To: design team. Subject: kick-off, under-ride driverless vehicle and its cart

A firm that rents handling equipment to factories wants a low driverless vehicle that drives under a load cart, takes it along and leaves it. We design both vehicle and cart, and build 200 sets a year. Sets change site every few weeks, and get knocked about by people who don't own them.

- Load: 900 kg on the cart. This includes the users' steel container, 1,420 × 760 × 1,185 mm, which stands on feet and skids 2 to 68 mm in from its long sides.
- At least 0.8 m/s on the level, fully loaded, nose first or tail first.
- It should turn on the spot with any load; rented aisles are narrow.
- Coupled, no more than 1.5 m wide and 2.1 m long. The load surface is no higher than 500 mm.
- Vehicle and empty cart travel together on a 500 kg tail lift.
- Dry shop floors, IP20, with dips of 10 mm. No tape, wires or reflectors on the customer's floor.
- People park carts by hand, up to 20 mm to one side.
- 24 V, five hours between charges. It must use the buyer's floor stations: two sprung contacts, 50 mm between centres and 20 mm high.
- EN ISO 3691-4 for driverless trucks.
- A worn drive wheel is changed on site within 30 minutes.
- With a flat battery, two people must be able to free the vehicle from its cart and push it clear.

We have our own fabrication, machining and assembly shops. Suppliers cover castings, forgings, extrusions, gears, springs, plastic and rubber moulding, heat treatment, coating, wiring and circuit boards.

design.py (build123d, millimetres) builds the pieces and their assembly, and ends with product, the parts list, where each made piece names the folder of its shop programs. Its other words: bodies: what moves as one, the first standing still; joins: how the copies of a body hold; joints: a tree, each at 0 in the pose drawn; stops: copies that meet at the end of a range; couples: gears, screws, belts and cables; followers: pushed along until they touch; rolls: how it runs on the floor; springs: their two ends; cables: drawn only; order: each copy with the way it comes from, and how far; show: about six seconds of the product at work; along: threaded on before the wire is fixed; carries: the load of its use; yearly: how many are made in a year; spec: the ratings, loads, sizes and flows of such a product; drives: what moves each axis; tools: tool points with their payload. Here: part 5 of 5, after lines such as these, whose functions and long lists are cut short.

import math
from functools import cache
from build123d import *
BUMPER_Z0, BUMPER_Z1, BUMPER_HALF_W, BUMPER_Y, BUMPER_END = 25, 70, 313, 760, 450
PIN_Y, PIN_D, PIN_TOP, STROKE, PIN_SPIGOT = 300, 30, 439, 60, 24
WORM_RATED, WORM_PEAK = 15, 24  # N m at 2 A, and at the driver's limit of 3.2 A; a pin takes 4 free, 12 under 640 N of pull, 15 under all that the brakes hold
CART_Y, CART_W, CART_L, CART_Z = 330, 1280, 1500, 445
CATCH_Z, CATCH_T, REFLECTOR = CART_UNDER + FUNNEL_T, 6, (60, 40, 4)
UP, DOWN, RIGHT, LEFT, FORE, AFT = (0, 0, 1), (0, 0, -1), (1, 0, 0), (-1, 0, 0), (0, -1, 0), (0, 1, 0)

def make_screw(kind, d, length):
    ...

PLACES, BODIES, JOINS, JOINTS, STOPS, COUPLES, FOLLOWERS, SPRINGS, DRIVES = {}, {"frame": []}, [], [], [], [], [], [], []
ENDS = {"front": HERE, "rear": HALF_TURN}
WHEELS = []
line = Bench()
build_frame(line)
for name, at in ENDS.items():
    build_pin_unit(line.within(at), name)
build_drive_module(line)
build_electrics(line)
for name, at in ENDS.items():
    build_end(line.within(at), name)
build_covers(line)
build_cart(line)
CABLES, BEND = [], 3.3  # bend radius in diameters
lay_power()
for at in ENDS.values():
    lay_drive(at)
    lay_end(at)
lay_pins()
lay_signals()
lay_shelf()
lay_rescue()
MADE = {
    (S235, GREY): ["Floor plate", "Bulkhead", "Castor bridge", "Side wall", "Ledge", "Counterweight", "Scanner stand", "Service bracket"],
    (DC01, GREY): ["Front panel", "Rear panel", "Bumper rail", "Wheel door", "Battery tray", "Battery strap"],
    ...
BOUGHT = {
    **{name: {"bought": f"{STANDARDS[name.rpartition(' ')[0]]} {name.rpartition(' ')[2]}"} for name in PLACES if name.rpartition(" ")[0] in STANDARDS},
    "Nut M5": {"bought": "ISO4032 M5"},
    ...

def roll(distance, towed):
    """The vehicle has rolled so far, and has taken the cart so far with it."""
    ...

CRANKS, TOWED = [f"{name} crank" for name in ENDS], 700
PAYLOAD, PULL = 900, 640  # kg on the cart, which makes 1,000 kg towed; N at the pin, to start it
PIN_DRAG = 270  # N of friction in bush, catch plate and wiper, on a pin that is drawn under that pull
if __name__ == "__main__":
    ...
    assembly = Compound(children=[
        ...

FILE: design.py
        *[p * make_screw("Cap screw", 4, 14) for p in PLACES["Cap screw M4x14"]],  # Cap screw M4x14
        *[p * make_screw("Cap screw", 4, 40) for p in PLACES["Cap screw M4x40"]],  # Cap screw M4x40
        *[p * make_screw("Cap screw", 5, 10) for p in PLACES["Cap screw M5x10"]],  # Cap screw M5x10
        *[p * make_screw("Cap screw", 5, 14) for p in PLACES["Cap screw M5x14"]],  # Cap screw M5x14
        *[p * make_screw("Cap screw", 5, 16) for p in PLACES["Cap screw M5x16"]],  # Cap screw M5x16
        *[p * make_screw("Cap screw", 5, 20) for p in PLACES["Cap screw M5x20"]],  # Cap screw M5x20
        *[p * make_screw("Cap screw", 5, 8) for p in PLACES["Cap screw M5x8"]],  # Cap screw M5x8
        *[p * make_screw("Cap screw", 6, 10) for p in PLACES["Cap screw M6x10"]],  # Cap screw M6x10
        *[p * make_screw("Cap screw", 6, 16) for p in PLACES["Cap screw M6x16"]],  # Cap screw M6x16
        *[p * make_screw("Cap screw", 6, 20) for p in PLACES["Cap screw M6x20"]],  # Cap screw M6x20
        *[p * make_screw("Cap screw", 6, 25) for p in PLACES["Cap screw M6x25"]],  # Cap screw M6x25
        *[p * make_screw("Cap screw", 8, 12) for p in PLACES["Cap screw M8x12"]],  # Cap screw M8x12
        *[p * make_screw("Cap screw", 8, 14) for p in PLACES["Cap screw M8x14"]],  # Cap screw M8x14
        *[p * make_screw("Hex bolt", 10, 25) for p in PLACES["Hex bolt M10x25"]],  # Hex bolt M10x25
        *[p * make_screw("Hex bolt", 6, 10) for p in PLACES["Hex bolt M6x10"]],  # Hex bolt M6x10
        *[p * make_screw("Set screw", 4, 8) for p in PLACES["Set screw M4x8"]],  # Set screw M4x8
        *[p * make_screw("Sunk screw", 5, 12) for p in PLACES["Sunk screw M5x12"]],  # Sunk screw M5x12
        *[p * make_screw("Sunk screw", 5, 35) for p in PLACES["Sunk screw M5x35"]],  # Sunk screw M5x35
    ])

product = {
    "name": "Under-ride laser-guided AGV with lifting tow pins and its cart",
    "yearly": 200,
    "pieces": {**{name: {"folder": name.lower().replace(" ", "_"), "material": material, "finish": finish} for (material, finish), names in MADE.items() for name in names}, **BOUGHT},
    "bodies": BODIES,
    "joins": JOINS,
    "joints": JOINTS,
    "stops": STOPS,
    "couples": COUPLES,
    "followers": FOLLOWERS,
    "springs": SPRINGS,
    "drives": DRIVES,
    "rolls": {"along": list(FORE), "wheels": WHEELS},
    "tools": [{"on": "Long tube-1", "at": [0, CART_Y, CART_Z], "payload_kg": PAYLOAD}],  # the load rides on the cart, and the vehicle only pulls it
    "cables": CABLES,
    "order": line.steps,
    "show": [
        {"move": {**roll(120, 120), "cart rear left swivel": 180, "cart rear right swivel": 180}, "seconds": 0.6},
        {"move": roll(TOWED, TOWED), "seconds": 1.2},
        {"move": dict.fromkeys(CRANKS, 180), "seconds": 0.8},
        {"move": roll(TOWED + 1300, TOWED), "seconds": 1.6},
        {"move": roll(TOWED, TOWED), "seconds": 1.6},
        {"move": dict.fromkeys(CRANKS, 360), "seconds": 0.8},
    ],
    "carries": [{"on": ["Long tube-1", "Long tube-2"], "newtons": 9.81 * PAYLOAD}],  # the cart's four castors take all of it, the vehicle's wheels none
    "spec": {
        "size": [CART_W, CART_Y + CART_L / 2 + BUMPER_Y, None],
        "grams": 329000,
        "volts": 24,
        "watts": 260,  # mean, over a round of towing and waiting
        "run_hours": 5,
        "ip": 20,  # for dry shop floors: the body is open below
        "work": [{"drive": f"{name} crank", "by": "motor", "out": f"{name} pin", "travel": STROKE, "newtons": PIN_DRAG, "rated": 1000 * WORM_RATED} for name in ENDS],
        "loads": [{"on": "Tow pin-1", "newtons": PULL, "way": list(AFT), "at": [0, -PIN_Y, CATCH_Z + CATCH_T / 2]}],
    },
}
